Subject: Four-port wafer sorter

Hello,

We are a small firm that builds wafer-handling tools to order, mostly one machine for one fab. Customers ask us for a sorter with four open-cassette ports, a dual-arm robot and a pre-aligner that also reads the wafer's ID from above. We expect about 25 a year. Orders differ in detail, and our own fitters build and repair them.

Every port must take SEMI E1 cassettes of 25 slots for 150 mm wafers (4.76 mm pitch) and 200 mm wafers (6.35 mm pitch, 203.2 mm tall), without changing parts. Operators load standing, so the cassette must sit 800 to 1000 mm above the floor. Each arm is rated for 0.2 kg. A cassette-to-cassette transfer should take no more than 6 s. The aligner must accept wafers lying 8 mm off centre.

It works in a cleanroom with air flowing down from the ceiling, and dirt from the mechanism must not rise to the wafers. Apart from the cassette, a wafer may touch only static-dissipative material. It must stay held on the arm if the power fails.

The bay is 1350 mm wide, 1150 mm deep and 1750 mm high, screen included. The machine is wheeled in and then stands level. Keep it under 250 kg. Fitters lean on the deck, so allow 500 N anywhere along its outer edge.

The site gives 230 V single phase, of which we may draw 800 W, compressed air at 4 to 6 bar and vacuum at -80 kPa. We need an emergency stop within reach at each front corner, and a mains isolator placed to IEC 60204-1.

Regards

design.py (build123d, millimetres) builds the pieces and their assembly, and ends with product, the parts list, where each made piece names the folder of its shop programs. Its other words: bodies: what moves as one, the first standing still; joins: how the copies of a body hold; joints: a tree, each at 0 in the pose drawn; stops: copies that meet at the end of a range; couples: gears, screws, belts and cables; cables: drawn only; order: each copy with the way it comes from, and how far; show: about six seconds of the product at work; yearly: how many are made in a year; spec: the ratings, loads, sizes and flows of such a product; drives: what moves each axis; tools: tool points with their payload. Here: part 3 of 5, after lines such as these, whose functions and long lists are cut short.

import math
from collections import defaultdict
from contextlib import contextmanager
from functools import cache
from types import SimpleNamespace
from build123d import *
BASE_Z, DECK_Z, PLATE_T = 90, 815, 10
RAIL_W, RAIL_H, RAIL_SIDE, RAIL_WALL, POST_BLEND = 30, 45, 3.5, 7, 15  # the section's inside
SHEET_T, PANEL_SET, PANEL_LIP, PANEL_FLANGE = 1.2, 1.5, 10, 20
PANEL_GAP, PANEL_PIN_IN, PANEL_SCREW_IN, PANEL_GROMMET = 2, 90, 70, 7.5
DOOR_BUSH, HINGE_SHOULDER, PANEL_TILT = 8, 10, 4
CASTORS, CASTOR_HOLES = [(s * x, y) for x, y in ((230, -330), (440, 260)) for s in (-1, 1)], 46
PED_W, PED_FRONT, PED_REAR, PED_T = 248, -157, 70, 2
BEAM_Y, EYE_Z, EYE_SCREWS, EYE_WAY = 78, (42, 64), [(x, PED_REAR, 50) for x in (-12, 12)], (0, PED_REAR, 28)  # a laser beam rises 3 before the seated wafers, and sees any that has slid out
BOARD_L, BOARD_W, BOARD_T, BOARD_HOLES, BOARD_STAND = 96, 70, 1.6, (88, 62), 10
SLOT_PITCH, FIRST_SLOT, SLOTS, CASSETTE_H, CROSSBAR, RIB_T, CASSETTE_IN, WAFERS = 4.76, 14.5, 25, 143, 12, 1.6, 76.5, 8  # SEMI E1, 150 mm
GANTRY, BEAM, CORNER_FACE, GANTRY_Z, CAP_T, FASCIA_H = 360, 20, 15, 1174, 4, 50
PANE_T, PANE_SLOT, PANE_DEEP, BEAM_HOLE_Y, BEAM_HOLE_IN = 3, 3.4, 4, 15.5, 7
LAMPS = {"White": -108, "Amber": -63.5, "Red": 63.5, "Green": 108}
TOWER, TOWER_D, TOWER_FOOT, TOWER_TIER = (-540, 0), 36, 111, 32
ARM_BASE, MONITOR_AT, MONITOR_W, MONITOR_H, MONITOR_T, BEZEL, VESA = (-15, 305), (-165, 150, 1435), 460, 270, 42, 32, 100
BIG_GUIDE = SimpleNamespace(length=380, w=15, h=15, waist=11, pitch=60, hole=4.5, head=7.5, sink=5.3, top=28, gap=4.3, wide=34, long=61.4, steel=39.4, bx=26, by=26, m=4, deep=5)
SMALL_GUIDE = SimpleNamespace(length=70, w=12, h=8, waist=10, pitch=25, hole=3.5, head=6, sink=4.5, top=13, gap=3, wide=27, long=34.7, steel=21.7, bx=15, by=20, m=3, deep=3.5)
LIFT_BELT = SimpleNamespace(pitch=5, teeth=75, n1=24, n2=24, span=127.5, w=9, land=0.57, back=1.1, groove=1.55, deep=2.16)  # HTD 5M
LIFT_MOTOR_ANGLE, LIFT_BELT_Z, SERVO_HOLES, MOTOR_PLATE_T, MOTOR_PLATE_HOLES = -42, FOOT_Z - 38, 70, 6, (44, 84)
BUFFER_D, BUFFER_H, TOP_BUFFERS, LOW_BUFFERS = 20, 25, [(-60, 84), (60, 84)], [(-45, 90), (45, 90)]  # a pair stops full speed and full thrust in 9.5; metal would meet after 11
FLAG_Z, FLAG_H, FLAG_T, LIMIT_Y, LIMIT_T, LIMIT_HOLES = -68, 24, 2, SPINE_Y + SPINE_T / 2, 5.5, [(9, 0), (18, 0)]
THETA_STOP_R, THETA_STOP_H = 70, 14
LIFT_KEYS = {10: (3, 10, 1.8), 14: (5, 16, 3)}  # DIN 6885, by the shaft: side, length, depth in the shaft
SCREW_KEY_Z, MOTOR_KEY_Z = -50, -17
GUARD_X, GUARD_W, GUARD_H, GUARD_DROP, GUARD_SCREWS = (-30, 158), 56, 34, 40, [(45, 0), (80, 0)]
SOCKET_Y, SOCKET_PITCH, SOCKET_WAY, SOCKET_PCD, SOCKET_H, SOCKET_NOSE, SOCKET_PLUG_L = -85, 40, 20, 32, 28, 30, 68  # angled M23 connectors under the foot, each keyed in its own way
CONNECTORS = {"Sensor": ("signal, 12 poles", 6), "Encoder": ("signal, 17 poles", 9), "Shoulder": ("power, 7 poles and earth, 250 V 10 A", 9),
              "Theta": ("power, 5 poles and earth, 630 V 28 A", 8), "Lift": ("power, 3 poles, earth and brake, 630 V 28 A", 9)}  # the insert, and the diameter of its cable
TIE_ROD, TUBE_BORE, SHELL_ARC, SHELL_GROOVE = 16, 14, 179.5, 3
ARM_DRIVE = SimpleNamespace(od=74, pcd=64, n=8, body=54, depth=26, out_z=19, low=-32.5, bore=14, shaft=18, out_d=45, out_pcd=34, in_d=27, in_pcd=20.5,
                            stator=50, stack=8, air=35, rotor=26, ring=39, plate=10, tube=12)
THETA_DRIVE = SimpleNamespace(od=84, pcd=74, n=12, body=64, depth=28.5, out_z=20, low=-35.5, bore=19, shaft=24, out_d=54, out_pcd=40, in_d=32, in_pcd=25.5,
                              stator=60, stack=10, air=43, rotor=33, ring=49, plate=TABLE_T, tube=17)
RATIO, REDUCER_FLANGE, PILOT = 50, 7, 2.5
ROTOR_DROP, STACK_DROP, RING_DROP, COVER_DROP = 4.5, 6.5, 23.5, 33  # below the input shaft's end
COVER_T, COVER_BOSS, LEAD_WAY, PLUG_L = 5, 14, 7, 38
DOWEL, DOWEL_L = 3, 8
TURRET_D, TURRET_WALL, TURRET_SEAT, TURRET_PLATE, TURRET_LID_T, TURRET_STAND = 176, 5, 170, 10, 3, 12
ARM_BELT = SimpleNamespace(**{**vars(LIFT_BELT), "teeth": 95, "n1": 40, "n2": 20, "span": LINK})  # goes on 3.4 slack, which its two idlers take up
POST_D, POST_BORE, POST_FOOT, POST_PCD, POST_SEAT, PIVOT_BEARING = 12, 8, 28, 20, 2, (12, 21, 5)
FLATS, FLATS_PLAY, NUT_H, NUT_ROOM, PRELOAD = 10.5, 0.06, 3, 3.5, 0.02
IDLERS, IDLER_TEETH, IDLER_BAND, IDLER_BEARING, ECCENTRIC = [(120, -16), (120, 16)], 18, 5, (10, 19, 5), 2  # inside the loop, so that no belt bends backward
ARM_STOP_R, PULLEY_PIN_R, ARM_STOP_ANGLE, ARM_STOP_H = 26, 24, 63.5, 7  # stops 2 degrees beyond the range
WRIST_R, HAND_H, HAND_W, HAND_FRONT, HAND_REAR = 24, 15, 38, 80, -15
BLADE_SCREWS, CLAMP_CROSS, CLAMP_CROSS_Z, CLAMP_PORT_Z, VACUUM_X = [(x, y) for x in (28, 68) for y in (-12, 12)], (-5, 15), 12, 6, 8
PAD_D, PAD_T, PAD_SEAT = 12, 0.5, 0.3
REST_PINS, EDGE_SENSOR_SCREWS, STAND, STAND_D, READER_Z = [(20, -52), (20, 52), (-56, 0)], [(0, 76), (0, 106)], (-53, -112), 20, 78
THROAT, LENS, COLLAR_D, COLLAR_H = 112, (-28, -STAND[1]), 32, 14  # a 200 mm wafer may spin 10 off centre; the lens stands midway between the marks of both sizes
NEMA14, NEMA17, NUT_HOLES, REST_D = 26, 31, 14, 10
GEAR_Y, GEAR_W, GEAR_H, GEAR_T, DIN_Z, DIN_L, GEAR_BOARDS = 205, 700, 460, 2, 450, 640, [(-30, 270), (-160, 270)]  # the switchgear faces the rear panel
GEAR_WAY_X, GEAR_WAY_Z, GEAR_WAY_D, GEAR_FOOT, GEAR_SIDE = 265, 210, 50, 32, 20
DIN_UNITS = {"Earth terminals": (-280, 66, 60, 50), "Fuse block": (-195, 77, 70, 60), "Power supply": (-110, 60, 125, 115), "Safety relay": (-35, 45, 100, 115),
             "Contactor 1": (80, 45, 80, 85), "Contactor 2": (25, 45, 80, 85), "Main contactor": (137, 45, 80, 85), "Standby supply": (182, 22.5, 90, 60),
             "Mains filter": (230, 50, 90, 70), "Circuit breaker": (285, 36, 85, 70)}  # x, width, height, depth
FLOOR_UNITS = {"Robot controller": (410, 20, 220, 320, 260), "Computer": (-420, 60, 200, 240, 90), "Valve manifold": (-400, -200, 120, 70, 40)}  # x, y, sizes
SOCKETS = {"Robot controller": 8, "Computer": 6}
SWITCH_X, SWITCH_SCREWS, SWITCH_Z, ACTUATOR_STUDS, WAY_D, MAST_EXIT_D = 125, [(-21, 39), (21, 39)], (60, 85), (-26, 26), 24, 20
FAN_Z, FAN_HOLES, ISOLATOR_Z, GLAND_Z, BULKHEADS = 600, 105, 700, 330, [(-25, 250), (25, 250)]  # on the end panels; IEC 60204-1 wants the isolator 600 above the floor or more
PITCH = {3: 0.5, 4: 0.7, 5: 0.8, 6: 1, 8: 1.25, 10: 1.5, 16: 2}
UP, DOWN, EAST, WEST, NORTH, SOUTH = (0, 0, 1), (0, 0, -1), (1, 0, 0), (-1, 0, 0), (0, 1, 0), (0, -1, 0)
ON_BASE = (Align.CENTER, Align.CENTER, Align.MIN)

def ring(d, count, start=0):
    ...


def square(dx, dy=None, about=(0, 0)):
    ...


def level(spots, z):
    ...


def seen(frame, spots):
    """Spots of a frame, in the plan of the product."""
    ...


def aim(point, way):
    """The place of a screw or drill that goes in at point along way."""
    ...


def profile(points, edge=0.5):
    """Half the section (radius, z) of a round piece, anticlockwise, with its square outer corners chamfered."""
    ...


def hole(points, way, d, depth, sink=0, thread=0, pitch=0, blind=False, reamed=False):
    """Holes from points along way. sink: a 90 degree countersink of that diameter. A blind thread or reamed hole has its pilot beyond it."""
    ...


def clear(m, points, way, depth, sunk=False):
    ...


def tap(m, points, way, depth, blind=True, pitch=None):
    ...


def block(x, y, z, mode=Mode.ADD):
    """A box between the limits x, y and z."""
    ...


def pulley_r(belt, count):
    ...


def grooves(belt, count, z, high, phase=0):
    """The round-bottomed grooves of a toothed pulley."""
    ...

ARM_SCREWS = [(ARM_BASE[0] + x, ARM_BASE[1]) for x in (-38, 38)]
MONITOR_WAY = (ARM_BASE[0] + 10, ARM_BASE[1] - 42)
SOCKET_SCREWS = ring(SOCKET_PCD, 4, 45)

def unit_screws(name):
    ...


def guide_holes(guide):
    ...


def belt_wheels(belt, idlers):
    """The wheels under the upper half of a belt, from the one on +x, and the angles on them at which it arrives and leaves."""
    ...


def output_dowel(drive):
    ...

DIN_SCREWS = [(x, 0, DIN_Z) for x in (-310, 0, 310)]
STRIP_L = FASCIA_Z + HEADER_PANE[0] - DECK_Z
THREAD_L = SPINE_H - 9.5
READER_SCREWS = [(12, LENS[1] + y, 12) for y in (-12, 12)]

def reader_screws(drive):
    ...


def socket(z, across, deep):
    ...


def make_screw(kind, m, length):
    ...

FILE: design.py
def make_shoulder_screw():  # ISO 7379, 6 x 10, M5; z = 0 is the shoulder's end
    with BuildPart() as screw:
        revolve(profile([(0, -9.5), (2.5, -9.5), (2.5, 0), (2.99, 0), (2.99, HINGE_SHOULDER), (5, HINGE_SHOULDER), (5, HINGE_SHOULDER + 4.5), (0, HINGE_SHOULDER + 4.5)], 0.1), Axis.Z)
        socket(HINGE_SHOULDER + 4.5, 3, 2.5)
    return screw.part


def key_top(shaft):
    side, _, deep = LIFT_KEYS[shaft]
    return shaft / 2 + side - deep


def make_key(shaft):  # its middle lies at z = 0, beside the shaft's axis, its back toward +x
    side, length, deep = LIFT_KEYS[shaft]
    with BuildPart() as key:
        with BuildSketch(Plane.YZ.offset(shaft / 2 - deep)):
            SlotOverall(length, side, rotation=90)
        extrude(amount=side)
    return key.part


def make_round(*points, edge=0.3):
    with BuildPart() as piece:
        revolve(profile(list(points), edge), Axis.Z)
    return piece.part


def make_bush(bore, outer, low, high, edge=0.3):
    return make_round((bore / 2, low), (outer / 2, low), (outer / 2, high), (bore / 2, high), edge=edge)


def make_hexagon(across, high, bore, stud=0):
    """A nut or standoff on z = 0, with a stud of its thread's size below it if given."""
    with BuildPart() as nut:
        with BuildSketch():
            RegularPolygon(across / 2, 6, major_radius=False)
        extrude(amount=high)
        hole([(0, 0, high)], DOWN, bore, 7 if stud else high)
        if stud:
            Cylinder(bore / 2, stud, align=(Align.CENTER, Align.CENTER, Align.MAX))
    return nut.part


def make_inner_ring(bore, outer, wide):
    return make_bush(bore, bore + 0.32 * (outer - bore), 0, wide)


def make_outer_ring(bore, outer, wide):  # with its balls and shields
    inner, shield = bore / 2 + 0.16 * (outer - bore) + 0.05, outer / 2 - 0.16 * (outer - bore)
    return make_round((inner, 0.3), (shield, 0.3), (shield, 0), (outer / 2, 0), (outer / 2, wide), (shield, wide), (shield, wide - 0.3), (inner, wide - 0.3))


def make_grooved_pin(d, length):  # ISO 8741; the ridges of its lower half bite into a drilled hole
    with BuildPart() as pin:
        add(make_bush(0, d, 0, length))
        with Locations((0, 0, 1)):
            with PolarLocations(d / 2 + 0.1 - 0.07 * d, 3, 60):
                Cylinder(0.07 * d, length / 2 - 2, align=ON_BASE)
    return pin.part


def make_diamond_pin(d, length):  # its shank is a press fit; its head slides, is relieved along x, and bears only across it
    shank, head = d / 2 + 0.008, d / 2 - 0.01
    with BuildPart() as pin:
        revolve(profile([(0, 0), (shank, 0), (shank, 0.48 * length), (head, length / 2), (head, length), (0, length)], d / 10), Axis.Z)
        with BuildSketch(Plane.XY.offset(length / 2)):
            Circle(d)
            Polygon((d / 3, 0), (0, 0.75 * d), (-d / 3, 0), (0, -0.75 * d), align=None, mode=Mode.SUBTRACT)
        extrude(amount=length / 2, mode=Mode.SUBTRACT)
    return pin.part


def make_weld_stud():  # ISO 13918 PT, M5 x 12
    return make_round((0, 0), (3.25, 0), (3.25, 1), (2.25, 1), (2.25, 2), (2.5, 2), (2.5, 12), (0, 12), edge=0.2)


def make_o_ring():
    with BuildPart() as seal:
        Torus(2.5, 0.75)
    return seal.part


def make_grommet(d, t):  # its rim lies on z = 0; it is 2.5 % larger than its hole
    r = d / 2
    return make_round((r - 1, -t), (1.025 * r, -t), (1.025 * r, 0), (r + 1.5, 0), (r + 1.5, 1.2), (r - 1, 1.2), edge=0.2)


def make_buffer():
    return make_round((0, -10), (3, -10), (3, 0), (BUFFER_D / 2, 0), (BUFFER_D / 2, BUFFER_H), (0, BUFFER_H))


def make_fitting():
    with BuildPart() as fitting:
        add(make_hexagon(8, 5, 2))
        revolve(profile([(1, -4), (2.5, -4), (2.5, 0), (3.8, 0), (3.8, 12), (3, 12), (3, 14), (1.55, 14), (1.55, 6), (1, 6)], 0.2), Axis.Z)
    return fitting.part


def make_levelling_foot():
    with BuildPart() as foot:
        revolve(profile([(0, 0), (31, 0), (31, 7), (27, 14), (16, 25), (12, 26), (12, 36), (8, 36), (8, 125), (0, 125)], 1), Axis.Z)
        with Locations((0, 0, 27)):
            add(make_hexagon(25, 9, 16))
    return foot.part


def make_castor_fork():  # z = 0 is the top of its plate
    with BuildPart() as fork:
        block((-30, 30), (-30, 30), (-3, 0))
        fillet(edges().filter_by(Axis.Z), 5)
        revolve(profile([(0, -14), (21, -14), (21, -3), (0, -3)], 2), Axis.Z)
        for s in (-1, 1):
            with BuildSketch(Plane.XZ.offset(s * 15)):
                Polygon((-14, -14), (14, -14), (28, -60), (12, -60), align=None)
            extrude(amount=1.5, both=True)
        with Locations((20, 0, -52)):
            Cylinder(4, 36, rotation=(90, 0, 0))
        clear(6, level(square(CASTOR_HOLES), 0), DOWN, 3)
    return fork.part


def make_castor_wheel():
    with BuildPart() as wheel:
        with Locations((20, 0, -52)):
            Cylinder(30, 26, rotation=(90, 0, 0))
            fillet(edges().filter_by(GeomType.CIRCLE), 4)
            Cylinder(4.05, 26, rotation=(90, 0, 0), mode=Mode.SUBTRACT)
    return wheel.part


# Panel units have the panel's front at z = 0, and a ring nut behind it

def make_ring_nut(d, wide=3.5, high=4):
    with BuildPart() as nut:
        revolve(profile([(d / 2, -high), (d / 2 + wide, -high), (d / 2 + wide, 0), (d / 2, 0)], wide / 7), Axis.Z)
        with PolarLocations(d / 2 + wide, 4):
            Box(2, 2.5, 2 * high, mode=Mode.SUBTRACT)
    return nut.part


def make_panel_unit(d, deep, front):
    return make_round((0, -deep), (d / 2 - 2, -deep), (d / 2 - 2, -12), (d / 2, -12), (d / 2, 0), *front)


def make_lamp():
    return make_panel_unit(22, 26, [(14, 0), (14, 2.5), (12.5, 2.5), (12.5, 4), (8, 5), (0, 5.3)])


def make_round_button(d, high):
    return make_panel_unit(16, 26, [(d / 2, 0), (d / 2, high), (d / 2 - 2, high), (d / 2 - 2, high - 0.8), (d / 2 - 2.6, high - 0.8), (d / 2 - 2.6, high), (0, high)])


def make_square_unit(d, wide, tall, high, knob):
    """A button, socket or switch with a rectangular bezel and a raised middle."""
    with BuildPart() as unit:
        add(make_panel_unit(d, 26, [(0, 0)]))
        with BuildSketch():
            RectangleRounded(wide, tall, 1.5)
        extrude(amount=high)
        with BuildSketch(Plane.XY.offset(high)):
            RectangleRounded(knob[0], knob[1], 1)
        extrude(amount=knob[2])
    return unit.part


def make_stop_button():  # a key releases it, since fingers have no room round its head
    with BuildPart() as button:
        add(make_panel_unit(22, 45, [(14.75, 0), (14.75, 11), (10, 11), (10, 20), (20, 22), (20, 33), (17, 37), (9, 38.6), (0, 39)]))
        block((-0.9, 0.9), (-3.3, 3.3), (28, 39), Mode.SUBTRACT)
    return button.part

def make_gland(bore):
    with BuildPart() as gland:
        add(make_hexagon(20, 6, bore))
        revolve(profile([(bore / 2, -12), (8, -12), (8, 0), (9, 0), (9, 16), (6.5, 20), (bore / 2, 20)]), Axis.Z)
    return gland.part


def make_lock_barrel():
    return make_round((5.55, -12), (8, -12), (8, 0), (11.5, 0), (11.5, 1.5), (10, 3), (5.55, 3))


def make_lock_plug():  # with its cam, which points to +x when locked
    with BuildPart() as plug:
        revolve(profile([(0, -17), (3.5, -17), (3.5, -14.5), (5.5, -14.5), (5.5, 3), (0, 3)], 0.3), Axis.Z)
        with BuildSketch(Plane.XY.offset(-14.5)):
            with Locations((18, 0)):
                SlotOverall(49, 13)
        extrude(amount=2)
        block((-0.9, 0.9), (-3.3, 3.3), (-8, 3), Mode.SUBTRACT)
    return plug.part


def make_port_sensor():
    return make_round((0, -32), (2.5, -32), (2.5, -26), (4, -26), (4, 0), (2, 0), (2, -10), (0, -10))


def make_far_eye():  # z = 0 is its lens
    return make_round((0, -32), (2.5, -32), (2.5, -26), (4, -26), (4, 0), (2.5, 0), (2.5, -0.5), (0, -0.5))


def make_protrusion_sensor():  # in the frame of its port; it looks up at a reflector under the header
    with BuildPart() as sensor:
        block((-16, 16), (PED_REAR, 2 * BEAM_Y - PED_REAR), EYE_Z)
        fillet(edges().filter_by(Axis.Y), 1.5)
        hole([(0, BEAM_Y, EYE_Z[1])], DOWN, 9, 0.5)
        tap(3, EYE_SCREWS, NORTH, 8, blind=False)
    return sensor.part


def make_box(x, y, z):
    with BuildPart() as piece:
        block(x, y, z)
    return piece.part


def make_cassette():
    """SEMI E1, 150 mm: stands on its crossbar end, open toward +y, with the wafers' centre on the z axis."""
    wall = [(CASSETTE_IN, 68), (CASSETTE_IN, -18), (52, -62), (52, -84), (56, -84), (56, -63), (80.5, -19), (80.5, 62), (89, 62), (89, 68)]
    rib = [(77, 60), (70, 54), (70, -16), (46, -59), (52.5, -62), (77, -18)]
    with BuildPart() as side:
        with BuildSketch():
            Polygon(*wall, align=None)
        extrude(amount=CASSETTE_H, dir=UP)
        fillet([e for e in edges().filter_by(Axis.Y) if e.center().X > 88], 4)
        with BuildSketch(*[Plane.XY.offset(FIRST_SLOT + (k - 0.5) * SLOT_PITCH - RIB_T / 2) for k in range(SLOTS + 1)]):
            Polygon(*rib, align=None)
        extrude(amount=RIB_T, dir=UP)
        with BuildSketch(*[Plane.XY.offset(FIRST_SLOT + k * SLOT_PITCH - 1.2) for k in range(SLOTS)]):  # wash slots
            with Locations((78.5, 12)):
                Rectangle(8, 22)
            with Locations(Location((66, -41), 61)):
                Rectangle(38, 9)
        extrude(amount=2.4, dir=UP, mode=Mode.SUBTRACT)
    with BuildPart() as cassette:
        add([side.part, side.part.mirror(Plane.YZ)])
        block((-77, 77), (-CROSSBAR / 2, CROSSBAR / 2), (0, 7))
        with BuildSketch(Plane.XY.offset(CASSETTE_H - 11)):  # end wall
            Polygon((-77, 50), (-77, -18), (-53, -62), (53, -62), (77, -18), (77, 50), align=None)
        extrude(amount=3)
        with BuildSketch(Plane.XZ.offset(20)):  # handle
            Polygon((-70, CASSETTE_H - 8), (70, CASSETTE_H - 8), (44, CASSETTE_H), (-44, CASSETTE_H), align=None)
        extrude(amount=-60)
    return cassette.part


def make_wafer():  # SEMI M1: 150 x 0.675, with a flat 57.5 long
    with BuildPart() as wafer:
        Cylinder(75, 0.675, align=ON_BASE)
        block((-75, 75), (math.sqrt(75 ** 2 - 28.75 ** 2), 75), (0, 1), Mode.SUBTRACT)
    return wafer.part


def make_tower_foot():
    with BuildPart() as foot:
        revolve(profile([(0, 0), (TOWER_D / 2 + 1, 0), (TOWER_D / 2 + 1, 12), (TOWER_D / 2, 12), (TOWER_D / 2, TOWER_FOOT), (0, TOWER_FOOT)]), Axis.Z)
        with Locations(Rot(Z=-25) * aim((0, -TOWER_D / 2 - 0.8, 6), NORTH)):  # the screw that locks its tube
            add(make_screw("Button", 3, 4))
        tap(3, level(ring(26, 3), 0), UP, 8, blind=False)
    return foot.part


def make_tower_tier(high):
    return make_round((0, 0), (TOWER_D / 2, 0), (TOWER_D / 2, high), (0, high), edge=0.8)


def make_monitor_arm():
    """Its origin lies under the base block; the head carries a VESA 100 plate."""
    head = Vector(MONITOR_AT) - Vector(*ARM_BASE, GANTRY_Z + CAP_T) + Vector(0, MONITOR_T, 0)
    root, neck = Vector(0, 0, 96), head + Vector(0, 44, 0)
    with BuildPart() as arm:
        block((-47, 47), (-58, 28), (0, 54))
        fillet(edges().filter_by(Axis.Z), 3)
        Cylinder(22, root.Z, align=ON_BASE)
        with BuildSketch(Plane(root, x_dir=(neck - root).cross(Vector(UP)), z_dir=neck - root)):
            RectangleRounded(46, 44, 8)
        extrude(amount=(neck - root).length)
        with Locations(root, neck):
            Sphere(32.5)
        with Locations(aim(root - 32 * (way := Vector(0.6, 0.8, 0)), way)):  # the screw that locks its lower joint
            add(make_screw("Button", 6, 10))
        hole([Vector(MONITOR_WAY) - Vector(ARM_BASE)], UP, MAST_EXIT_D + 4, 54)  # the cables come up through the block
        block((head.X - 18, head.X + 18), (head.Y + 3, neck.Y), (head.Z - 18, head.Z + 18))
        block((head.X - 58, head.X + 58), (head.Y, head.Y + 3), (head.Z - 58, head.Z + 58))
        clear(4, [(x, head.Y, z) for x, z in square(VESA, about=(head.X, head.Z))], NORTH, 3)
        clear(6, [(x - ARM_BASE[0], 0, 0) for x, _ in ARM_SCREWS], UP, 54)
        hole([(x - ARM_BASE[0], 0, 54) for x, _ in ARM_SCREWS], DOWN, 11, 42)
    return arm.part


def make_monitor_case():  # its origin is the middle of its front
    with BuildPart() as case:
        with BuildSketch(Plane.XZ):
            RectangleRounded(MONITOR_W, MONITOR_H, 9)
        extrude(amount=-16)
        chamfer(faces().sort_by(Axis.Y)[0].edges(), 1.5)
        with BuildSketch(Plane.XZ.offset(-16)):
            RectangleRounded(MONITOR_W - 50, MONITOR_H - 50, 12)
        extrude(amount=16 - MONITOR_T)
        block((BEZEL - MONITOR_W / 2, MONITOR_W / 2 - BEZEL), (0, 4), (BEZEL - MONITOR_H / 2, MONITOR_H / 2 - BEZEL), Mode.SUBTRACT)
        tap(4, [(x, MONITOR_T, z) for x, z in square(VESA)], SOUTH, 9, blind=False)
    return case.part


def make_monitor_screen():
    x, z = MONITOR_W / 2 - BEZEL - 1.2, MONITOR_H / 2 - BEZEL - 1.2
    with BuildPart() as screen:
        block((-x, x), (1.5, 4), (-z, z))
    return screen.part


# ---- Drive parts

def make_reducer_housing(drive):
    body, well = drive.body / 2, drive.out_d / 2 + 0.45
    with BuildPart() as case:
        revolve(profile([(drive.shaft / 2 + 0.45, -drive.depth), (body, -drive.depth), (body, 0), (drive.od / 2, 0), (drive.od / 2, REDUCER_FLANGE), (body, REDUCER_FLANGE),
                         (body, drive.out_z - PILOT - 0.5), (well, drive.out_z - PILOT - 0.5), (well, 2), (drive.shaft / 2 + 0.45, 2)]), Axis.Z)
        hole(level(ring(drive.pcd, drive.n), 0), UP, 3.5, REDUCER_FLANGE)
    return case.part


def make_reducer_output(drive):
    with BuildPart() as disc:
        add(make_bush(drive.shaft + 0.9, drive.out_d - 0.02, 2.3, drive.out_z, 0.2))  # h7
        tap(3, level(ring(drive.out_pcd, drive.n), drive.out_z), DOWN, 4.5, blind=False)
        hole(level(output_dowel(drive), drive.out_z), DOWN, DOWEL, DOWEL_L / 2)
    return disc.part


def make_reducer_input(drive):
    collar = -drive.depth - 0.4
    with BuildPart() as shaft:
        revolve(profile([(drive.bore / 2, drive.low), (drive.in_d / 2, drive.low), (drive.in_d / 2, collar), (drive.shaft / 2, collar), (drive.shaft / 2, drive.out_z + 1), (drive.bore / 2, drive.out_z + 1)], 0.3), Axis.Z)
        tap(3, level(ring(drive.in_pcd, 6), drive.low), UP, 4.5, blind=False)
    return shaft.part


def make_stator_stack(drive):  # z = 0 is the face that seats
    with BuildPart() as stack:
        add(make_bush(drive.air, drive.stator, -drive.stack, 0, 0.2))
        with PolarLocations(drive.air / 2, 18):
            Box(2.4, 1.2, 2 * drive.stack, mode=Mode.SUBTRACT)
    return stack.part


def make_windings(drive):
    with BuildPart() as windings:
        for low in (0, -drive.stack - 4):
            add(make_bush(drive.air + 2.6, drive.stator - 3.4, low, low + 4, 0.8))
    return windings.part


def make_rotor(drive):
    with BuildPart() as rotor:
        add(make_bush(drive.rotor, drive.air - 1.2, -drive.stack - 4, 0))
        with PolarLocations(drive.air / 2 - 0.6, 20):
            Box(4, 0.5, 4 * drive.stack, mode=Mode.SUBTRACT)
    return rotor.part


def make_encoder_ring(drive):
    with BuildPart() as disc:
        add(make_bush(drive.bore, drive.ring, -3, 0))
        hole(level(ring(drive.in_pcd, 6), 0), DOWN, 3.2, 3)
    return disc.part


def make_encoder_reader(drive):  # stands on the cover, 0.3 under the ring
    with BuildPart() as reader:
        block((drive.ring / 2 - 5, drive.ring / 2 + 2), (-9, 9), (0, COVER_DROP - RING_DROP - 5.3))
        tap(3, level(reader_screws(drive), 0), UP, 4.2, blind=False)
    return reader.part


def make_motor_socket(m):  # IEC 61076-2; z = 0 is its seat
    r = m / 2
    with BuildPart() as socket_:
        add(make_hexagon(m + 2, 3, m - 4))
        revolve(profile([(0, -4.5), (r, -4.5), (r, 12), (r - 2, 12), (r - 2, 4), (0, 4)], 0.3), Axis.Z)
        block((r - 2.8, r - 1.5), (-0.7, 0.7), (4, 11))  # its key
    return socket_.part


def make_motor_plug(m):  # in the frame of its socket
    r = m / 2
    return make_round((r, 4), (r + 1.5, 4), (r + 1.5, 16), (r + 0.8, 16), (r + 0.8, PLUG_L - 6), (r - 1.5, PLUG_L), (0, PLUG_L), (0, 12), (r, 12))


def make_robot_socket():  # M23, angled toward +y; z = 0 is its seat
    with BuildPart() as socket_:
        Cylinder(12.5, SOCKET_H + 15, align=ON_BASE)
        fillet(edges().sort_by(Axis.Z)[-1], 3)
        with BuildSketch():
            RectangleRounded(28, 28, 3)
        extrude(amount=4)
        with BuildSketch(Plane.XZ):
            with Locations((0, SOCKET_H)):
                Circle(11.5)
        extrude(amount=-SOCKET_NOSE)
        hole([(0, SOCKET_NOSE, SOCKET_H)], SOUTH, 18, 14)
        block((-1, 1), (SOCKET_NOSE - 14, SOCKET_NOSE - 1), (SOCKET_H + 7.5, SOCKET_H + 9.5))  # its key
        tap(3, level(SOCKET_SCREWS, 0), UP, 4, blind=False)
    return socket_.part


def make_robot_plug():  # z = 0 is the end of its socket's nose
    return make_round((11.5, -10), (13.5, -10), (13.5, 18), (12.5, 18), (12.5, SOCKET_PLUG_L - 12), (7, SOCKET_PLUG_L), (0, SOCKET_PLUG_L), (0, 0), (11.5, 0))


def make_limit_switch():  # it senses over the origin
    with BuildPart() as switch:
        block((-5, 23), (-5, 5), (0, LIMIT_T))
        fillet(edges().filter_by(Axis.Z), 1)
        clear(3, level(LIMIT_HOLES, LIMIT_T), DOWN, LIMIT_T, sunk=True)
    return switch.part


def guide_bar(guide, length, play):
    w, n, h = guide.w / 2 + play, guide.waist / 2 + play, guide.h
    half = [(w, 0), (w, 0.45 * h), (n, 0.58 * h), (n, 0.68 * h), (w, 0.8 * h), (w, h + play)]
    return Solid.extrude(Face(Wire.make_polygon([(-length / 2, y, z) for y, z in half + [(-y, z) for y, z in half[::-1]]])), (length, 0, 0))


def make_guide_rail(guide):
    with BuildPart() as bar:
        add(guide_bar(guide, guide.length, 0))
        for d, deep in ((guide.hole, guide.h), (guide.head, guide.sink)):
            hole([(x, 0, guide.h) for x in guide_holes(guide)], DOWN, d, deep)
    return bar.part


def make_guide_block(guide):
    with BuildPart() as carriage:
        block((-guide.steel / 2, guide.steel / 2), (-guide.wide / 2, guide.wide / 2), (guide.gap, guide.top))
        block((-guide.long / 2, guide.long / 2), (0.5 - guide.wide / 2, guide.wide / 2 - 0.5), (guide.gap, guide.top - 0.8))
        add(guide_bar(guide, guide.long, 0.05), mode=Mode.SUBTRACT)
        tap(guide.m, level(square(guide.bx, guide.by), guide.top), DOWN, guide.deep, blind=False)
    return carriage.part


def make_ball_screw():  # z = 0 is the shoulder on the fixed bearing
    with BuildPart() as screw:
        add(make_round((0, -56), (5, -56), (5, -36), (6, -36), (6, 0), (8, 0), (8, THREAD_L), (5, THREAD_L), (5, THREAD_L + 8), (0, THREAD_L + 8)))
        with Locations((0, 0, SCREW_KEY_Z)):
            add(make_key(10), mode=Mode.SUBTRACT)
    return screw.part


def make_ball_nut():  # DIN 69051 flange, seated on z = 0
    with BuildPart() as nut:
        with BuildSketch():
            Circle(24)
            Rectangle(48, 40, mode=Mode.INTERSECT)
        extrude(amount=10)
        revolve(profile([(0, -47), (14, -47), (14, 0), (0, 0)], 0.8), Axis.Z)
        hole([(0, 0, 10)], DOWN, 16.2, 57)
        clear(5, level(ring(38, 4, 45), 10), DOWN, 10)
    return nut.part


def make_support_housing():  # FK12, its flange seated on z = 0
    with BuildPart() as unit:
        with BuildSketch():
            Circle(27)
            Rectangle(44, 44, mode=Mode.INTERSECT)
        extrude(amount=10)
        revolve(profile([(0, -17), (18, -17), (18, 0), (0, 0)]), Axis.Z)
        hole([(0, 0, 10)], DOWN, 19.1, 27)
        clear(4, level(ring(44, 4, 45), 10), DOWN, 10)
    return unit.part


def make_lift_pulley(bore):  # z = 0 is the end of its hub
    r, side = pulley_r(LIFT_BELT, LIFT_BELT.n1), LIFT_KEYS[bore][0]
    with BuildPart() as pulley:
        revolve(profile([(bore / 2, 0), (14, 0), (14, 7), (21, 7), (21, 8), (r, 8), (r, 18), (21, 18), (21, 19), (bore / 2, 19)], 0), Axis.Z)
        grooves(LIFT_BELT, LIFT_BELT.n1, 8, 10)
        block((0, key_top(bore) + 0.2), (-side / 2, side / 2), (0, 19), Mode.SUBTRACT)
        tap(4, [(14, 0, 3.5)], WEST, 14, blind=False)
    return pulley.part


def make_belt(belt, idlers=()):
    """Round a pulley at the origin and one on +x, with a tooth on the axis at the second; an idler presses each run outward."""
    wheels, turns = belt_wheels(belt, idlers)

    def half(h):
        """The arcs and runs of the upper half, h outside the pitch line."""
        arcs = [Edge.make_three_point_arc(*[at + Vector(math.cos(t), math.sin(t)) * (r + h) for t in (a, (a + b) / 2, b)]) for (at, r), a, b in zip(wheels, turns, turns[1:])]
        return arcs[:1] + [edge for a, b in zip(arcs, arcs[1:]) for edge in (Edge.make_line(a @ 1, b @ 0), b)]

    def spot(u, h):
        """u: the share of the half, from -1 to 1."""
        at, way = pitch_line @ abs(u), pitch_line % abs(u)
        return at.X + h * way.Y, math.copysign(at.Y - h * way.X, u), 0

    pitch_line, (first, *run, last) = Wire(half(0)), half(belt.back)
    wraps = [Edge.make_three_point_arc(end, tip, (end.X, -end.Y, 0)) for tip, end in ((first @ 0, first @ 1), (last @ 1, last @ 0))]
    tooth = [(-0.9, 0.02), (-0.5, 0.03 - 0.78 * belt.deep), (0.5, 0.03 - 0.78 * belt.deep), (0.9, 0.02)]
    inside = [spot((2 * k / belt.teeth + u * belt.groove / pitch_line.length + 1) % 2 - 1, h - belt.land) for k in range(belt.teeth) for u, h in tooth]
    with BuildPart() as loop:
        extrude(Face(Wire([*wraps, *run, *[edge.mirror(Plane.XZ) for edge in run]])), amount=belt.w, dir=UP)
        extrude(Face(Wire.make_polygon(inside)), amount=belt.w, dir=UP, mode=Mode.SUBTRACT)
    return loop.part


def make_servo_case():  # 60 mm flange on z = 0, shaft downward
    with BuildPart() as case:
        block((-30, 30), (-30, 30), (0, 8))
        with BuildSketch(Plane.XY.offset(8)):
            Rectangle(60, 60)
            chamfer(vertices(), 16.5)
        extrude(amount=92)
        revolve(profile([(0, -3), (25, -3), (25, 120), (0, 120)]), Axis.Z)
        block((-10, 10), (-42, -30), (60, 84))
        hole([(0, 0, -3)], UP, 14.1, 23)
        clear(4, level(ring(SERVO_HOLES, 4, 45), 0), UP, 8)
    return case.part


def make_servo_shaft():
    with BuildPart() as shaft:
        add(make_bush(0, 14, -30, 19.5))
        with Locations((0, 0, MOTOR_KEY_Z)):
            add(make_key(14), mode=Mode.SUBTRACT)
    return shaft.part


def make_stepper_case(side, long, holes, bore):  # NEMA flange on z = 0, shaft upward
    with BuildPart() as case:
        with BuildSketch():
            Rectangle(side, side)
            chamfer(vertices(), side / 11)
        extrude(amount=-long)
        Cylinder(11, 2, align=ON_BASE)
        hole([(0, 0, 2)], DOWN, bore + 0.1, long + 2)
        tap(3, level(square(holes), 0), DOWN, 4.5, blind=False)
    return case.part


def make_lead_nut():  # its flange lies under z = 0
    with BuildPart() as nut:
        revolve(profile([(2.5, -3), (10, -3), (10, 0), (4, 0), (4, 9), (2.5, 9)], 0.3), Axis.Z)
        clear(3, level(ring(NUT_HOLES, 2), 0), DOWN, 3)
    return nut.part


def make_rotary_union():  # the fixed half, on the rear of the spin motor
    return make_round((4.05, -34), (4.05, -44), (1.5, -44), (1.5, -54), (9, -54), (9, -34))


def make_edge_sensor():  # a lamp over a line sensor, from 60 of radius to its throat
    with BuildPart() as sensor:
        block((-11, 11), (60, THROAT + 10), (0, 84))
        block((-11, 11), (60, THROAT), (24, 62), Mode.SUBTRACT)
        tap(3, level(EDGE_SENSOR_SCREWS, 0), UP, 8, blind=False)
    return sensor.part


def make_shaft_collar():  # DIN 705 A; z = 0 is its top
    with BuildPart() as collar:
        add(make_bush(STAND_D, COLLAR_D, -COLLAR_H, 0, 0.8))
        tap(6, [(0, -COLLAR_D / 2, -COLLAR_H / 2)], NORTH, COLLAR_D / 2, blind=False)
    return collar.part


def make_id_reader():  # in the frame of its arm
    with BuildPart() as reader:
        block((LENS[0] - 16, LENS[0] + 16), (LENS[1] - 22, LENS[1] + 22), (-2, 124))
        fillet(edges().filter_by(Axis.Z), 3)
        hole([(*LENS, -2)], UP, 28, 2)
        tap(4, [(-12, y, z) for _, y, z in READER_SCREWS], WEST, 8, blind=False)
    return reader.part


def make_mapper():  # in the frame of the blade clamp; it looks backward, so that the blade points away from the cassette during the scan
    with BuildPart() as mapper:
        block((-44, 22), (HAND_W / 2, HAND_W / 2 + 43), (0.5, 19.5))
        fillet(edges().filter_by(Axis.Z), 2)
        block((-44, -43), (HAND_W / 2 + 4, HAND_W / 2 + 39), (5, 15), Mode.SUBTRACT)
        tap(4, [(x, HAND_W / 2, CLAMP_CROSS_Z) for x in CLAMP_CROSS], NORTH, 9, blind=False)
    return mapper.part


# ---- Electrics

def make_din_rail():  # EN 60715, 35 x 7.5; its back lies on y = 0
    half = [(0, 13.5), (-6.5, 13.5), (-6.5, 17.5), (-7.5, 17.5), (-7.5, 12.5), (-1, 12.5)]
    with BuildPart() as bar:
        with BuildSketch(Plane.YZ):
            Polygon(*half, *[(y, -z) for y, z in half[::-1]], align=None)
        extrude(amount=DIN_L / 2, both=True)
        clear(4, [(x, 0, 0) for x, _, _ in DIN_SCREWS], SOUTH, 1)
    return bar.part


def make_din_unit(name):
    _, wide, high, deep = DIN_UNITS[name]
    x = (-wide / 2, wide / 2)
    with BuildPart() as unit:
        block(x, (-0.7 * deep, -4), (-high / 2, high / 2))
        block(x, (-deep, -4), (-high / 4, high / 4))
        block(x, (-7.5, -6.5), (-17.5, 17.5), Mode.SUBTRACT)
        block(x, (-7.5, -4), (-16.9, 16.9), Mode.SUBTRACT)
        count = int(wide // 11)
        hole([((k - (count - 1) / 2) * 10, -0.7 * deep, s * 0.38 * high) for k in range(count) for s in (-1, 1)], NORTH, 5, 5)
    return unit.part


def make_floor_unit(name):
    x, y, dx, dy, high = FLOOR_UNITS[name]
    with BuildPart() as unit:
        block((-dx / 2, dx / 2), (-dy / 2, dy / 2), (0, high))
        block((-dx / 2 - 15, dx / 2 + 15), (-dy / 2, dy / 2), (0, 2))
        if name == "Valve manifold":
            with BuildSketch(Plane.XY.offset(high)):
                with GridLocations(36, 1, 3, 1):
                    RectangleRounded(22, 60, 2)
            extrude(amount=36)
        else:
            with BuildSketch(Plane.XZ.offset(dy / 2)):  # cooling slots; the top is closed
                with Locations((0, high / 2)):
                    with GridLocations(14, 1, 10, 1):
                        Rectangle(5, high / 2)
            extrude(amount=-2, mode=Mode.SUBTRACT)
            with BuildSketch(Plane.YZ.offset(-math.copysign(dx / 2, x))):  # keyed sockets
                with Locations((0, high - 40)):
                    with GridLocations(34, 1, SOCKETS[name], 1):
                        RectangleRounded(22, 30, 3)
            extrude(amount=-math.copysign(10, x))
        clear(5, level(seen(Pos(-x, -y), unit_screws(name)), 0), UP, 2)
    return unit.part


def make_door_switch():  # its head faces the coded actuator across 4 mm; other metal is nothing to it
    y = (RAIL_W + 1, RAIL_W + 17)
    with BuildPart() as switch:
        block((-13, 13), y, (0, SWITCH_Z[1]))
        block((-13, 13), (PANEL_SET + SHEET_T + 17, y[1]), SWITCH_Z)
        block((-28, 28), y, (0, 2))
        clear(5, level(SWITCH_SCREWS, 0), UP, 2)
    return switch.part


def make_door_actuator():  # z = 0 lies on the door
    with BuildPart() as actuator:
        block((-35, 35), (-12.5, 12.5), (0, 4))
        block((-17, 17), (-12.5, 12.5), (0, 13))
        hole([(x, 0, 0) for x in ACTUATOR_STUDS], UP, 5.5, 4, sink=9)
    return actuator.part


def make_fan():  # 120 x 25, its face on z = 0
    with BuildPart() as fan:
        block((-60, 60), (-60, 60), (-25, 0))
        fillet(edges().filter_by(Axis.Z), 6)
        hole([(0, 0, 0)], DOWN, 114, 25)
        revolve(profile([(0, -25), (20, -25), (20, -3), (0, -3)], 1), Axis.Z)
        with Locations((0, 0, -23.5)):
            with PolarLocations(38, 4):
                Box(42, 4, 3)
        for d in (54, 72, 90, 104):  # finger guard
            add(make_bush(d, d + 4, -25, -23, 0))
        with Locations((0, 0, -12)):
            with PolarLocations(36, 7):
                Box(36, 20, 1.5, rotation=(35, 0, 0))
        tap(4, level(square(FAN_HOLES), 0), DOWN, 10, blind=False)
    return fan.part


# ================================================================ Pieces

PIECES, MAKERS = {}, {}


def made(material, finish, *names):
    for name in names:
        folder = name.lower().replace("/", "").replace(" ", "_")
        PIECES[name] = {"folder": folder, "material": material, "finish": finish}
        MAKERS[name] = globals()["make_" + folder]


def bought(name, sold_as, maker, *sizes, **facts):
    PIECES[name] = {"bought": sold_as, **facts}
    MAKERS[name] = lambda: maker(*sizes)


def threads(m, points, way, depth, male=False, pitch=None):
    return [{"male": male, "d": m, "pitch": pitch or PITCH[m], "from": list(p), "to": list(Vector(p) + Vector(way) * depth)} for p in points]


ORIGIN = [(0, 0, 0)]
PANEL_GREY, PEDESTAL_GREY, BLACK, BLACK_ANODISED = "#9a9c96 paint", "#bdbbb6 paint", "#1c1c1e paint", "#2a2a2e aluminium"
made("aluminium 6061-T6", "aluminium", "Base plate", "Deck", "Datum plate", "Hanger", "Pillar", "Robot flange", "Robot foot", "Spine", "Tie rod", "Motor plate", "Carriage plate", "Carriage table",
     "Arm motor housing", "Theta motor housing", "Arm motor cover", "Theta motor cover", "Turret tube", "Turret floor", "Turret head", "Turret lid",
     "Elbow sleeve", "Wrist sleeve", "Shoulder pulley", "Elbow pulley", "Idler pulley", "Aligner top", "Shift slide", "Shift lug", "Shift motor bracket", "Spindle slide", "Reader stand", "Reader arm")
made("aluminium 6063-T6", "#8f9a92 aluminium", "Corner post", "Rear post", "Front rail", "Door rail", "Side rail", "Rear rail")
made("aluminium 6063-T6", "aluminium", "Gantry corner", "Gantry post", "Port beam", "Panel beam", "Side beam", "Rear beam", "Return beam", "Mast beam", "Mast", "Cross beam")
made("steel DC01", PANEL_GREY, "Front panel", "Side panel", "Rear panel", "Mains panel", "Air panel", "Left door", "Right door")
made("mild steel S235", PANEL_GREY, "Stop cup")
made("galvanised steel DX51D", "zinc steel", "Electrical plate", "Plate gusset", "Limit flag")
made("aluminium 5052-H32", PEDESTAL_GREY, "Pedestal cover", "Aligner case", "Control panel", "Side fascia")
made("aluminium 5052-H32", PANEL_GREY, "Pedestal front")
made("aluminium 5052-H32", "aluminium", "Gantry cap", "Gantry grille", "Robot shell", "Belt guard")
made("aluminium 5052-H32", "#4a4a4e paint", "Front well wall", "Side well wall", "Rear well wall", "Rear screen")
made("aluminium 5052-H32", "#1a1c38 paint", "Fascia")
made("aluminium 5052-H32", BLACK_ANODISED, "Legend plate", "Blade skin")
made("aluminium 6061-T6", "#17498f aluminium", "Locating plate")
made("aluminium 6061-T6", "#8e8c84 aluminium", "Upper arm", "Forearm", "Upper arm lid", "Forearm lid", "Elbow collar", "Wrist collar", "Lower hand", "Wrist bracket")
made("aluminium 6061-T6", BLACK_ANODISED, "Blade clamp", "Wrist bridge", "Chuck")
made("aluminium 7075-T6", BLACK_ANODISED, "Blade")
made("stainless steel 303", "stainless steel", "Arm rotor hub", "Theta rotor hub", "Elbow post", "Wrist post", "Pivot spacer", "Idler pin")
made("stainless steel 304", "stainless steel", "Shoulder shaft", "Cable tube", "Blade keeper")
made("acrylic", "clear", "Front window", "Return window", "Rear window")
made("acrylic", "#8a8a96 plastic", "Side window")
made("PEEK, static-dissipative", "black plastic", "Rest pin")
made("FR4", "green", "I/O board")

STEEL, BRASS = {"material": "steel", "finish": "bright steel"}, {"material": "brass", "finish": "nickel"}
for name, d, length in (("Panel pin", 5, 16), ("Arm stop pin", 5, 16), ("Slide stop pin", 4, 16), ("Theta stop pin", 8, 24)):
    bought(name, f"grooved pin ISO 8741 {d} x {length}", make_grooved_pin, d, length, **STEEL)
for name, bore, outer, high in (("Stop sleeve", 7.7, 12, THETA_STOP_H), ("Arm stop sleeve", 4.8, 9, ARM_STOP_H)):
    bought(name, f"rubber sleeve {bore} x {outer} x {high}, 90 Shore A", make_bush, bore, outer, 0, high, material="rubber", finish="black rubber")
for name, diamond, d, length in (("Dowel", "Diamond pin", DOWEL, DOWEL_L), ("Flange dowel", "Flange diamond pin", 6, 20)):
    bought(name, f"ISO2338 {d}x{length}", make_bush, 0, d, 0, length, d / 10)
    bought(diamond, f"diamond locating pin {d} x {length}, shank r6, head f7, hardened and ground", make_diamond_pin, d, length, **STEEL)
for name, shaft in (("Screw key", 10), ("Motor key", 14)):
    bought(name, "round-ended key {0} x {0} x {1}, DIN 6885 A".format(*LIFT_KEYS[shaft]), make_key, shaft, **STEEL)
for name in ("Earth stud", "Actuator stud"):
    bought(name, "weld stud M5 x 12, ISO 13918 PT, steel 4.8, copper plated", make_weld_stud, material="mild steel S235", finish="copper", threads=threads(5, [(0, 0, 2)], UP, 10, True))
bought("Door bush", "flanged bush 6 x 8 x 4, acetal", make_round, (3.03, -1), (6, -1), (6, 0), (DOOR_BUSH / 2 + 0.025, 0), (DOOR_BUSH / 2 + 0.025, 3), (3.03, 3), material="POM", finish="grey plastic")
bought("Hinge screw, thread lock", "shoulder screw 6 x 10, M5, ISO 7379, 12.9", make_shoulder_screw, material="alloy steel", finish="blackened steel", threads=threads(5, ORIGIN, DOWN, 9.5, True))
bought("Actuator nut, thread lock", "ISO4032 M5", make_hexagon, 8, 4.7, 5)
bought("Earth tag", "ring terminal M5, 2.5 mm2", make_bush, 5.3, 10, 0, 1, 0, material="copper", finish="tin")
bought("Toothed washer", "toothed lock washer DIN 6798 A M5", make_bush, 5.3, 10, 0, 0.6, 0, material="spring steel", finish="zinc steel")
bought("Earth nut", "ISO4032 M5", make_hexagon, 8, 4.7, 5)
bought("Sensor nut", "ISO4035 M8x1", make_hexagon, 13, 4, 8)
for name, d, t in (("Deck grommet", WAY_D, PLATE_T), ("Panel grommet", PANEL_GROMMET, SHEET_T), ("Pedestal grommet", PANEL_GROMMET, PED_T), ("Cap grommet", 15, CAP_T),
                   ("Monitor grommet", MAST_EXIT_D, CAP_T), ("Mast grommet", MAST_EXIT_D, 5), ("Plate grommet", GEAR_WAY_D, GEAR_T)):
    bought(name, f"push-in grommet for a hole of {d}, {t} long", make_grommet, d, t, material="rubber", finish="black rubber")
bought("Tube bush", f"split strain relief bush for a hole of {TUBE_BORE}", make_grommet, TUBE_BORE, 8, material="rubber", finish="black rubber")
bought("Slot cover", f"slot cover strip {PANE_SLOT} x {PANE_DEEP}, self-adhesive, {STRIP_L:g} long", make_box, (0, PANE_DEEP), (-PANE_SLOT / 2, PANE_SLOT / 2), (0, STRIP_L), material="PVC", finish="#c4c6c8 plastic")
bought("Reflector", "micro-prism reflector 20 x 12, self-adhesive", make_box, (-10, 10), (BEAM_Y - 6, BEAM_Y + 6), (-0.6, 0), material="acrylic", finish="white plastic")
for name, bore, outer in (("Wafer pad", 8, PAD_D), ("Chuck pad", 27, 32)):
    bought(name, f"lapped washer {bore} x {outer} x {PAD_T}, static-dissipative PEEK", make_bush, bore, outer, 0, PAD_T, 0, material="PEEK", finish="black plastic")
bought("Wafer", "silicon wafer 150 mm, SEMI M1", make_wafer, material="silicon", finish="#2c2e38 paint", grams=27, prop=True)
bought("Door switch", "RFID-coded safety door switch, two channels, on at 8 mm, off at 18 mm, 24 V", make_door_switch, material="PBT-GF30", finish="yellow plastic", grams=60)
bought("Door actuator", "coded actuator for a safety door switch", make_door_actuator, material="PBT-GF30", finish="yellow plastic", grams=20)
bought("Foot nut", "ISO4035 M16", make_hexagon, 24, 8, 16)
bought("Nut M3", "ISO4032 M3", make_hexagon, 5.5, 2.4, 3)
bought("Nut M4", "ISO4032 M4", make_hexagon, 7, 3.2, 4)
bought("Screw lock nut, thread lock", "ISO4035 M12x1", make_hexagon, 18, 6, 12)
bought("Pivot nut, thread lock", "slotted round nut M12x1, 16 x 3", make_ring_nut, POST_D, 2, NUT_H, **STEEL, threads=threads(POST_D, ORIGIN, DOWN, NUT_H, pitch=1))
bought("Reader collar", "shaft collar DIN 705 A 20", make_shaft_collar, material="stainless steel 303", finish="stainless steel", threads=threads(6, [(0, -COLLAR_D / 2, -COLLAR_H / 2)], NORTH, (COLLAR_D - STAND_D) / 2))
bought("Blade O-ring", "ORING 3.5x1.5", make_o_ring, material="rubber FKM")
for name, high in (("Board standoff", BOARD_STAND), ("Lid standoff", TURRET_STAND), ("Guard standoff", GUARD_DROP)):
    bought(name, f"hexagon standoff M3 x {high}, male and female", make_hexagon, 5.5, high, 3, 5, **BRASS, threads=threads(3, ORIGIN, DOWN, 5, True) + threads(3, [(0, 0, high)], DOWN, 7))
bought("Beam standoff", "hexagon standoff M3 x 50", make_hexagon, 5.5, FASCIA_H, 3, **BRASS, threads=threads(3, ORIGIN, UP, FASCIA_H))
bought("Buffer", f"polyurethane rubber buffer {BUFFER_D} x {BUFFER_H}, 80 Shore A, stud M6", make_buffer, material="rubber", finish="black rubber", grams=15, threads=threads(6, ORIGIN, DOWN, 10, True))
bought("Limit switch", "flat inductive limit switch 28 x 10, 3 mm range, normally closed, 24 V 10 mA, PNP", make_limit_switch, material="PBT", finish="yellow plastic", grams=5)
bought("Window washer", "large washer ISO 7093, 4.3 x 12 x 1", make_bush, 4.3, 12, 0, 1, 0, material="stainless steel 304", finish="stainless steel")
bought("Vacuum fitting", "push-in fitting M5, 3 mm tube", make_fitting, **BRASS, threads=threads(5, ORIGIN, DOWN, 4, True))
bought("Levelling foot", "levelling foot M16 x 90, base 62, 800 kg", make_levelling_foot, material="steel", finish="blackened steel", grams=380, threads=threads(16, [(0, 0, 36)], UP, 89, True))
CASTOR = "swivel castor, top plate 60 x 60, 60 x 26 nylon, 80 kg"
bought("Castor fork", CASTOR, make_castor_fork, material="steel", finish="zinc steel", grams=220)
bought("Castor wheel", CASTOR, make_castor_wheel, material="PA6", finish="white plastic", grams=70)
for d in (16, 22):
    bought(f"Ring nut M{d}", f"slotted round panel nut M{d}x1", make_ring_nut, d, **BRASS, threads=threads(d, ORIGIN, DOWN, 4, pitch=1))
PANEL_UNITS = {
    **{f"{colour} lamp": (22, f"pilot lamp 22 mm, LED 24 V 20 mA, {colour.lower()}", shade, make_lamp) for colour, shade in zip(LAMPS, ("white", "#c07a28", "#7a2a24", "#3fe0a0"))},
    **{f"{name} button": (16, f"lit push button 16 mm, rectangular, 24 V, {name.lower()}", shade, make_square_unit, 16, 24, 18, 5, (20, 14, 1.5)) for name, shade in (("Start", "#7fe8b8"), ("Halt", "#7a2a30"), ("Reset", "#f0a070"))},
    "Power button": (16, "push button 16 mm, round 27 mm head, 24 V", "white", make_round_button, 27, 6),
    "Load button": (16, "push button 16 mm, flush, 24 V", "black", make_round_button, 20, 1.5),
    "Stop button": (22, "key-release emergency stop 22 mm, 40 mm head, 2 NC", "#b01c10", make_stop_button),
    "Earth socket": (16, "wrist strap earthing socket, 1 megohm", "#d8cf8a", make_square_unit, 16, 34, 34, 3, (16, 16, 5)),
    "Isolator": (22, "lockable mains isolator switch 250 V 16 A, 2 poles and earth terminal", "#c0281e", make_square_unit, 22, 48, 48, 12, (12, 44, 16)),
    "Mains gland": (16, "cable gland M16", "black", make_gland, 8.2),
    "Bulkhead union": (16, "push-in bulkhead union M16, 6 mm tube", "grey", make_gland, 6.2)}
for name, (d, sold_as, shade, *maker) in PANEL_UNITS.items():
    bought(name, sold_as, *maker, material="PC", finish=f"{shade} plastic", grams=20, threads=threads(d, ORIGIN, DOWN, 12, True, 1))
bought("Lock barrel", "cam lock 16 x 12, cam 42", make_lock_barrel, material="zinc", finish="chrome", grams=14, threads=threads(16, ORIGIN, DOWN, 12, True, 1))
bought("Lock plug", "cam lock 16 x 12, cam 42", make_lock_plug, material="zinc", finish="blackened steel", grams=20)
SEAT_SWITCH = "plunger switch M8 x 1, 0.5 N, 1.5 stroke, 24 V"
bought("Port sensor", SEAT_SWITCH, make_port_sensor, **BRASS, grams=11, threads=threads(8, ORIGIN, DOWN, 26, True, 1))
bought("Port sensor plunger", SEAT_SWITCH, make_bush, 0, 4, -8, 0, 0.8, material="stainless steel 303", finish="stainless steel")
bought("Protrusion sensor", "retro-reflective laser sensor, class 1, 1 mm spot, 24 V 15 mA, PNP", make_protrusion_sensor, material="ABS", finish="black plastic", grams=18, threads=threads(3, EYE_SCREWS, NORTH, 8))

bought("Far protrusion sensor", "laser proximity sensor M8 x 1, class 1, 220 mm range, 24 V 15 mA, PNP", make_far_eye, **BRASS, grams=12, threads=threads(8, ORIGIN, DOWN, 26, True, 1))
for colour, shade in (("Black", "#1a1a1a"), ("Blue", "#1f5fbf")):
    bought(f"{colour} cassette", f"wafer cassette 150 mm, 25 slots, SEMI E1, {colour.lower()}", make_cassette, material="PP", finish=f"{shade} plastic", grams=290, prop=True)
TOWER_LIGHT, TIERS = "tower light 36 mm, four LED tiers and buzzer, 24 V 4 W", {"Blue": "#0c7ca8", "Green": "#38d880", "Amber": "#c88410", "Red": "#7c3020"}
bought("Tower foot", TOWER_LIGHT, make_tower_foot, material="ABS", finish="#c4c2bc plastic", grams=110, threads=threads(3, level(ring(26, 3), 0), UP, 8))
bought("Tower top", TOWER_LIGHT, make_tower_tier, 9, material="ABS", finish="#c4c2bc plastic", grams=8)
for colour, shade in TIERS.items():
    bought(f"{colour} tier", TOWER_LIGHT, make_tower_tier, TOWER_TIER, material="PC", finish=f"{shade} plastic", grams=35)
MONITOR = "touch monitor 17 inch wide, 24 V 25 W, VESA 100"
bought("Monitor case", MONITOR, make_monitor_case, material="steel", finish="#3a3a44 paint", grams=3600, threads=threads(4, [(x, MONITOR_T, z) for x, z in square(VESA)], SOUTH, 9))
bought("Monitor screen", MONITOR, make_monitor_screen, material="glass", finish="#4a5c9c paint", grams=800)
bought("Monitor arm", "monitor arm with base block, VESA 100, 8 kg", make_monitor_arm, material="aluminium", finish="#26262c paint", grams=2100)

for name, drive, size, rating, motor, grams in (("Arm", ARM_DRIVE, 14, 5.4, 0.25, (483, 142, 74, 40, 45, 33)), ("Theta", THETA_DRIVE, 17, 16, 0.5, (680, 200, 120, 68, 72, 54))):
    reducer = f"strain wave reducer with output spigot and dowel hole, size {size}, hollow, {RATIO} to 1, {rating} N m, bore {drive.bore}"
    motor = f"frameless torque motor {drive.stator} x {drive.stack}, bore {drive.rotor}, {motor} N m, 48 V"
    encoder = f"magnetic encoder ring and reader {drive.ring}, absolute 18 bit, battery-backed turn counter, 5 V"
    bought(f"{name} reducer housing", reducer, make_reducer_housing, drive, material="alloy steel", finish="grey steel", grams=grams[0])
    bought(f"{name} reducer output", reducer, make_reducer_output, drive, **STEEL, grams=grams[1], threads=threads(3, level(ring(drive.out_pcd, drive.n), drive.out_z), DOWN, 4.5))
    bought(f"{name} reducer input", reducer, make_reducer_input, drive, **STEEL, grams=grams[2], threads=threads(3, level(ring(drive.in_pcd, 6), drive.low), UP, 4.5))
    bought(f"{name} stator", motor, make_stator_stack, drive, material="laminated silicon steel", finish="steel", grams=grams[3])
    bought(f"{name} windings", motor, make_windings, drive, material="copper, potted", finish="copper", grams=grams[4])
    bought(f"{name} rotor", motor, make_rotor, drive, material="steel ring with neodymium magnets", finish="nickel", grams=grams[5])
    bought(f"{name} encoder ring", encoder, make_encoder_ring, drive, material="steel", finish="blackened steel", grams=24)
    bought(f"{name} encoder reader", encoder, make_encoder_reader, drive, material="aluminium", finish="green plastic", grams=3, threads=threads(3, level(reader_screws(drive), 0), UP, 4.2))
for name, m, kind, grams in (("Motor", 12, "L-coded, four power contacts, 63 V 16 A", 16), ("Reader", 8, "six poles, screened", 7)):
    bought(f"{name} socket", f"panel socket M{m}, {kind}", make_motor_socket, m, **BRASS, grams=grams, threads=threads(m, ORIGIN, DOWN, 4.5, True, 1) + threads(m, [(0, 0, 3)], UP, 9, True, 1))
    bought(f"{name} plug", f"plug M{m} with coupling nut, {kind}", make_motor_plug, m, material="PA6", finish="black plastic", grams=grams, threads=threads(m, [(0, 0, 4)], UP, 8, pitch=1))
for use, (insert, _) in CONNECTORS.items():
    bought(f"{use} socket", f"angled flange socket M23, keyed, crimp contacts, {insert}", make_robot_socket, material="zinc", finish="nickel", grams=70,
           threads=threads(3, level(SOCKET_SCREWS, 0), UP, 4) + threads(23, [(0, SOCKET_NOSE, SOCKET_H)], SOUTH, 12, True, 1))
    bought(f"{use} plug", f"cable plug M23 with coupling nut, keyed, {insert}", make_robot_plug, material="zinc", finish="nickel", grams=110, threads=threads(23, ORIGIN, DOWN, 10, pitch=1))
bought("Tube union", "push-in straight union, 3 mm tube", make_bush, 3, 8, -10, 10, material="PBT", finish="grey plastic")
bought("Sensor coupling", "keyed plug and socket M5, four poles", make_bush, 2, 6.5, -20, 20, material="PA6", finish="black plastic")
for name, guide, size, grams in (("Lift", BIG_GUIDE, "15, standard, 380 long, 11.4 kN", (550, 180)), ("Aligner", SMALL_GUIDE, "miniature 12, standard, 70 long, 2.84 kN", (45, 34))):
    bought(f"{name} rail", f"profile rail and carriage {size}", make_guide_rail, guide, **STEEL, grams=grams[0])
    bought(f"{name} rail block", f"profile rail and carriage {size}", make_guide_block, guide, **STEEL, grams=grams[1], threads=threads(guide.m, level(square(guide.bx, guide.by), guide.top), DOWN, guide.deep))
for name, number, sizes in (("Pivot", 6801, PIVOT_BEARING), ("Screw", 6000, (10, 26, 8))):
    bought(f"{name} bearing inner ring", f"BEARING {number}", make_inner_ring, *sizes)
    bought(f"{name} bearing outer ring", f"BEARING {number}", make_outer_ring, *sizes)
bought("Idler bearing", "BEARING 6800", make_bush, IDLER_BEARING[0], IDLER_BEARING[1], 0, IDLER_BEARING[2])
BALL_SCREW, SUPPORT = f"ball screw and nut 16 x 10, thread {THREAD_L:g} long, 10.8 kN", "support unit FK12 with paired angular contact bearings 7001"
bought("Ball screw", BALL_SCREW, make_ball_screw, **STEEL, grams=645, threads=threads(12, [(0, 0, -36)], UP, 14, True, 1))
bought("Ball nut", BALL_SCREW, make_ball_nut, **STEEL, grams=241)
bought("Support housing", SUPPORT, make_support_housing, material="steel", finish="blackened steel", grams=230)
bought("Support bearing inner ring", SUPPORT, make_bush, 12, 19, -19, 10, **STEEL, grams=35)
SERVO = "AC servo motor 200 W, 0.64 N m, 3000 rpm, with 1.3 N m brake and absolute encoder"
bought("Lift motor", SERVO, make_servo_case, material="aluminium", finish=BLACK, grams=1290)
bought("Lift motor shaft", SERVO, make_servo_shaft, **STEEL)
for name, bore in (("Screw pulley", 10), ("Motor pulley", 14)):
    bought(name, f"timing pulley HTD 5M, 24 teeth, 9 mm belt, bore {bore} with keyway", make_lift_pulley, bore, material="aluminium", finish="aluminium", threads=threads(4, [(14, 0, 3.5)], WEST, 13.8 - key_top(bore)))
for name, belt, idlers in (("Lift belt", LIFT_BELT, ()), ("Arm belt", ARM_BELT, IDLERS)):
    bought(name, f"timing belt HTD {belt.pitch}M, {belt.w} wide, endless, {belt.pitch * belt.teeth} long", make_belt, belt, idlers, material="rubber", finish="black rubber", flexible=True)
LEAD_MOTOR, SPIN_MOTOR = "lead screw stepper motor NEMA 14 x 28 with encoder, Tr5 x 2, 0.1 N m, 24 V", "hollow shaft stepper motor NEMA 17 x 34 with encoder and rotary vacuum union, 0.26 N m, 24 V"
bought("Slide motor", LEAD_MOTOR, make_stepper_case, 35, 28, NEMA14, 5, material="steel", finish=BLACK, grams=130, threads=threads(3, level(square(NEMA14), 0), DOWN, 4.5))
bought("Lead screw", LEAD_MOTOR, make_bush, 0, 5, -26, 104, **STEEL, grams=20)
bought("Lead nut", LEAD_MOTOR, make_lead_nut, material="brass", finish="brass")
bought("Spin motor", SPIN_MOTOR, make_stepper_case, 42, 34, NEMA17, 8, material="steel", finish=BLACK, grams=220, threads=threads(3, level(square(NEMA17), 0), DOWN, 4.5))
bought("Spin shaft", SPIN_MOTOR, make_bush, 4, 8, -43.5, 26, **STEEL)
bought("Rotary union", SPIN_MOTOR, make_rotary_union, **BRASS, grams=25)
bought("Edge sensor", "through-beam line sensor, 50 mm field, 24 V 2 W", make_edge_sensor, material="aluminium", finish=BLACK, grams=140, threads=threads(3, level(EDGE_SENSOR_SCREWS, 0), UP, 8))
bought("ID reader", "wafer ID reader camera with lighting, 35 mm field, 24 V 6 W", make_id_reader, material="aluminium", finish="#35548c paint", grams=380, threads=threads(4, [(-12, y, z) for _, y, z in READER_SCREWS], WEST, 8))
bought("Mapping sensor", "reflective laser wafer mapping sensor, 114 mm standoff, 24 V 130 mA", make_mapper, material="aluminium", finish="#8e8c84 aluminium", grams=110, threads=threads(4, [(x, HAND_W / 2, CLAMP_CROSS_Z) for x in CLAMP_CROSS], NORTH, 9))
bought("Mounting rail", "top-hat rail 35 x 7.5, 640 long", make_din_rail, material="steel", finish="zinc steel")
for name, sold_as, grams in (("Earth terminals", "earth terminal block, 6 ways", 180), ("Fuse block", "distribution block 24 V with six fuses: 4 A, 2 A, 2 A, 2 A, 1 A, 1 A", 200),
                             ("Power supply", "power supply 230 V to 24 V 240 W, 10 A", 1000), ("Standby supply", "power supply 230 V to 24 V 15 W, short-circuit proof", 110),
                             ("Safety relay", "safety relay, two channels, monitored reset, feedback loop, instant and delayed contacts, 24 V", 300),
                             ("Contactor 1", "contactor 230 V 12 A with mirror contact, coil 24 V", 450), ("Main contactor", "contactor 230 V 16 A with holding contact, coil 24 V", 450),
                             ("Mains filter", "mains filter 250 V 10 A", 400), ("Circuit breaker", "circuit breaker C10, 2 poles, 250 V", 250)):
    bought(name.rstrip(" 12"), sold_as, make_din_unit, name, material="PC V0", finish="light grey plastic", grams=grams)
for name, sold_as, grams in (("Robot controller", "robot controller 230 V 600 W, four servo and three stepper drivers, brake output, stop input, 24 V logic supply, encoder battery", 9500), ("Computer", "industrial PC 24 V 60 W", 3200),
                             ("Valve manifold", "manifold with three air-piloted latching vacuum valves 24 V 2 W, regulator, filters and vacuum switches", 900)):
    bought(name, sold_as, make_floor_unit, name, material="steel", finish="dark grey paint", grams=grams)
bought("Fan", "axial fan 120 x 120 x 25 with finger guard, 24 V 3 W", make_fan, material="PBT-GF30", finish="black plastic", grams=160, threads=threads(4, level(square(FAN_HOLES), 0), DOWN, 10))


# ================================================================ Assembly, in its order

PLACES, BODIES, JOINS, ORDER, JOINTS, COUPLES, DRIVES, STOPS = defaultdict(list), defaultdict(list, frame=[]), [], [], [], [], [], []
BENCH = [ORDER]
STANDARD = {"Cap": "ISO4762", "Button": "ISO7380", "Countersunk": "ISO10642", "Set": "ISO4026"}


def toward(place, way):
    return [round(v, 5) + 0.0 for v in (place * Pos(*way)).position - place.position]


def point(place, *at):
    return [round(v, 3) for v in (place * Pos(*at)).position]


def copy(piece, place, body):
    PLACES[piece].append(place)
    BODIES[body].append(f"{piece}-{len(PLACES[piece])}")
    return BODIES[body][-1]


def step(copies, way, travel=80, then=(), **more):
    """then: further moves on the way out."""
    route = {"path": [[travel * v for v in way], *map(list, then)]} if then else {"from": list(way), "travel": travel}
    BENCH[-1].append({"put": copies, **route, **more} if BENCH[-1] else {"put": copies})


def fit(piece, place, body="frame", way=UP, travel=80, **joins):
    """Puts one copy in its place; it comes from way, in its own coordinates."""
    name = copy(piece, place, body)
    step([name], toward(place, way), travel)
    JOINS.extend([name, other, how] for how, other in joins.items())
    return name


def fit_all(piece, places, body="frame", way=UP, travel=80, **more):
    names, ways = [], defaultdict(list)
    for place in places:
        names.append(copy(piece, place, body))
        ways[tuple(toward(place, way))].append(names[-1])
    for direction, copies in ways.items():
        step(copies, direction, travel, **more)
    return names


def fit_unit(parts, place, way=UP, travel=80):
    """The parts of one bought unit: (piece, body) or (piece, body, its place in the unit)."""
    names = [copy(piece, place * (rest[0] if rest else Pos()), body) for piece, body, *rest in parts]
    step(names, toward(place, way), travel)
    return names


def screws(kind, m, length, frame, points, way, body="frame", locked=False, **more):
    """All screws in what moves have thread lock."""
    name = f"{kind} screw M{m}x{length}" + ", thread lock" * (locked or body != "frame")
    bought(name, f"{STANDARD[kind]} M{m}x{length}", make_screw, kind, m, length)
    return fit_all(name, [frame * aim(p, way) for p in points], body, **{"travel": length + 15, **more})


@contextmanager
def bench(name):
    """What is put inside this is built aside, as a group."""
    BENCH.append([])
    yield
    ORDER.append({"group": name, "steps": BENCH.pop()})
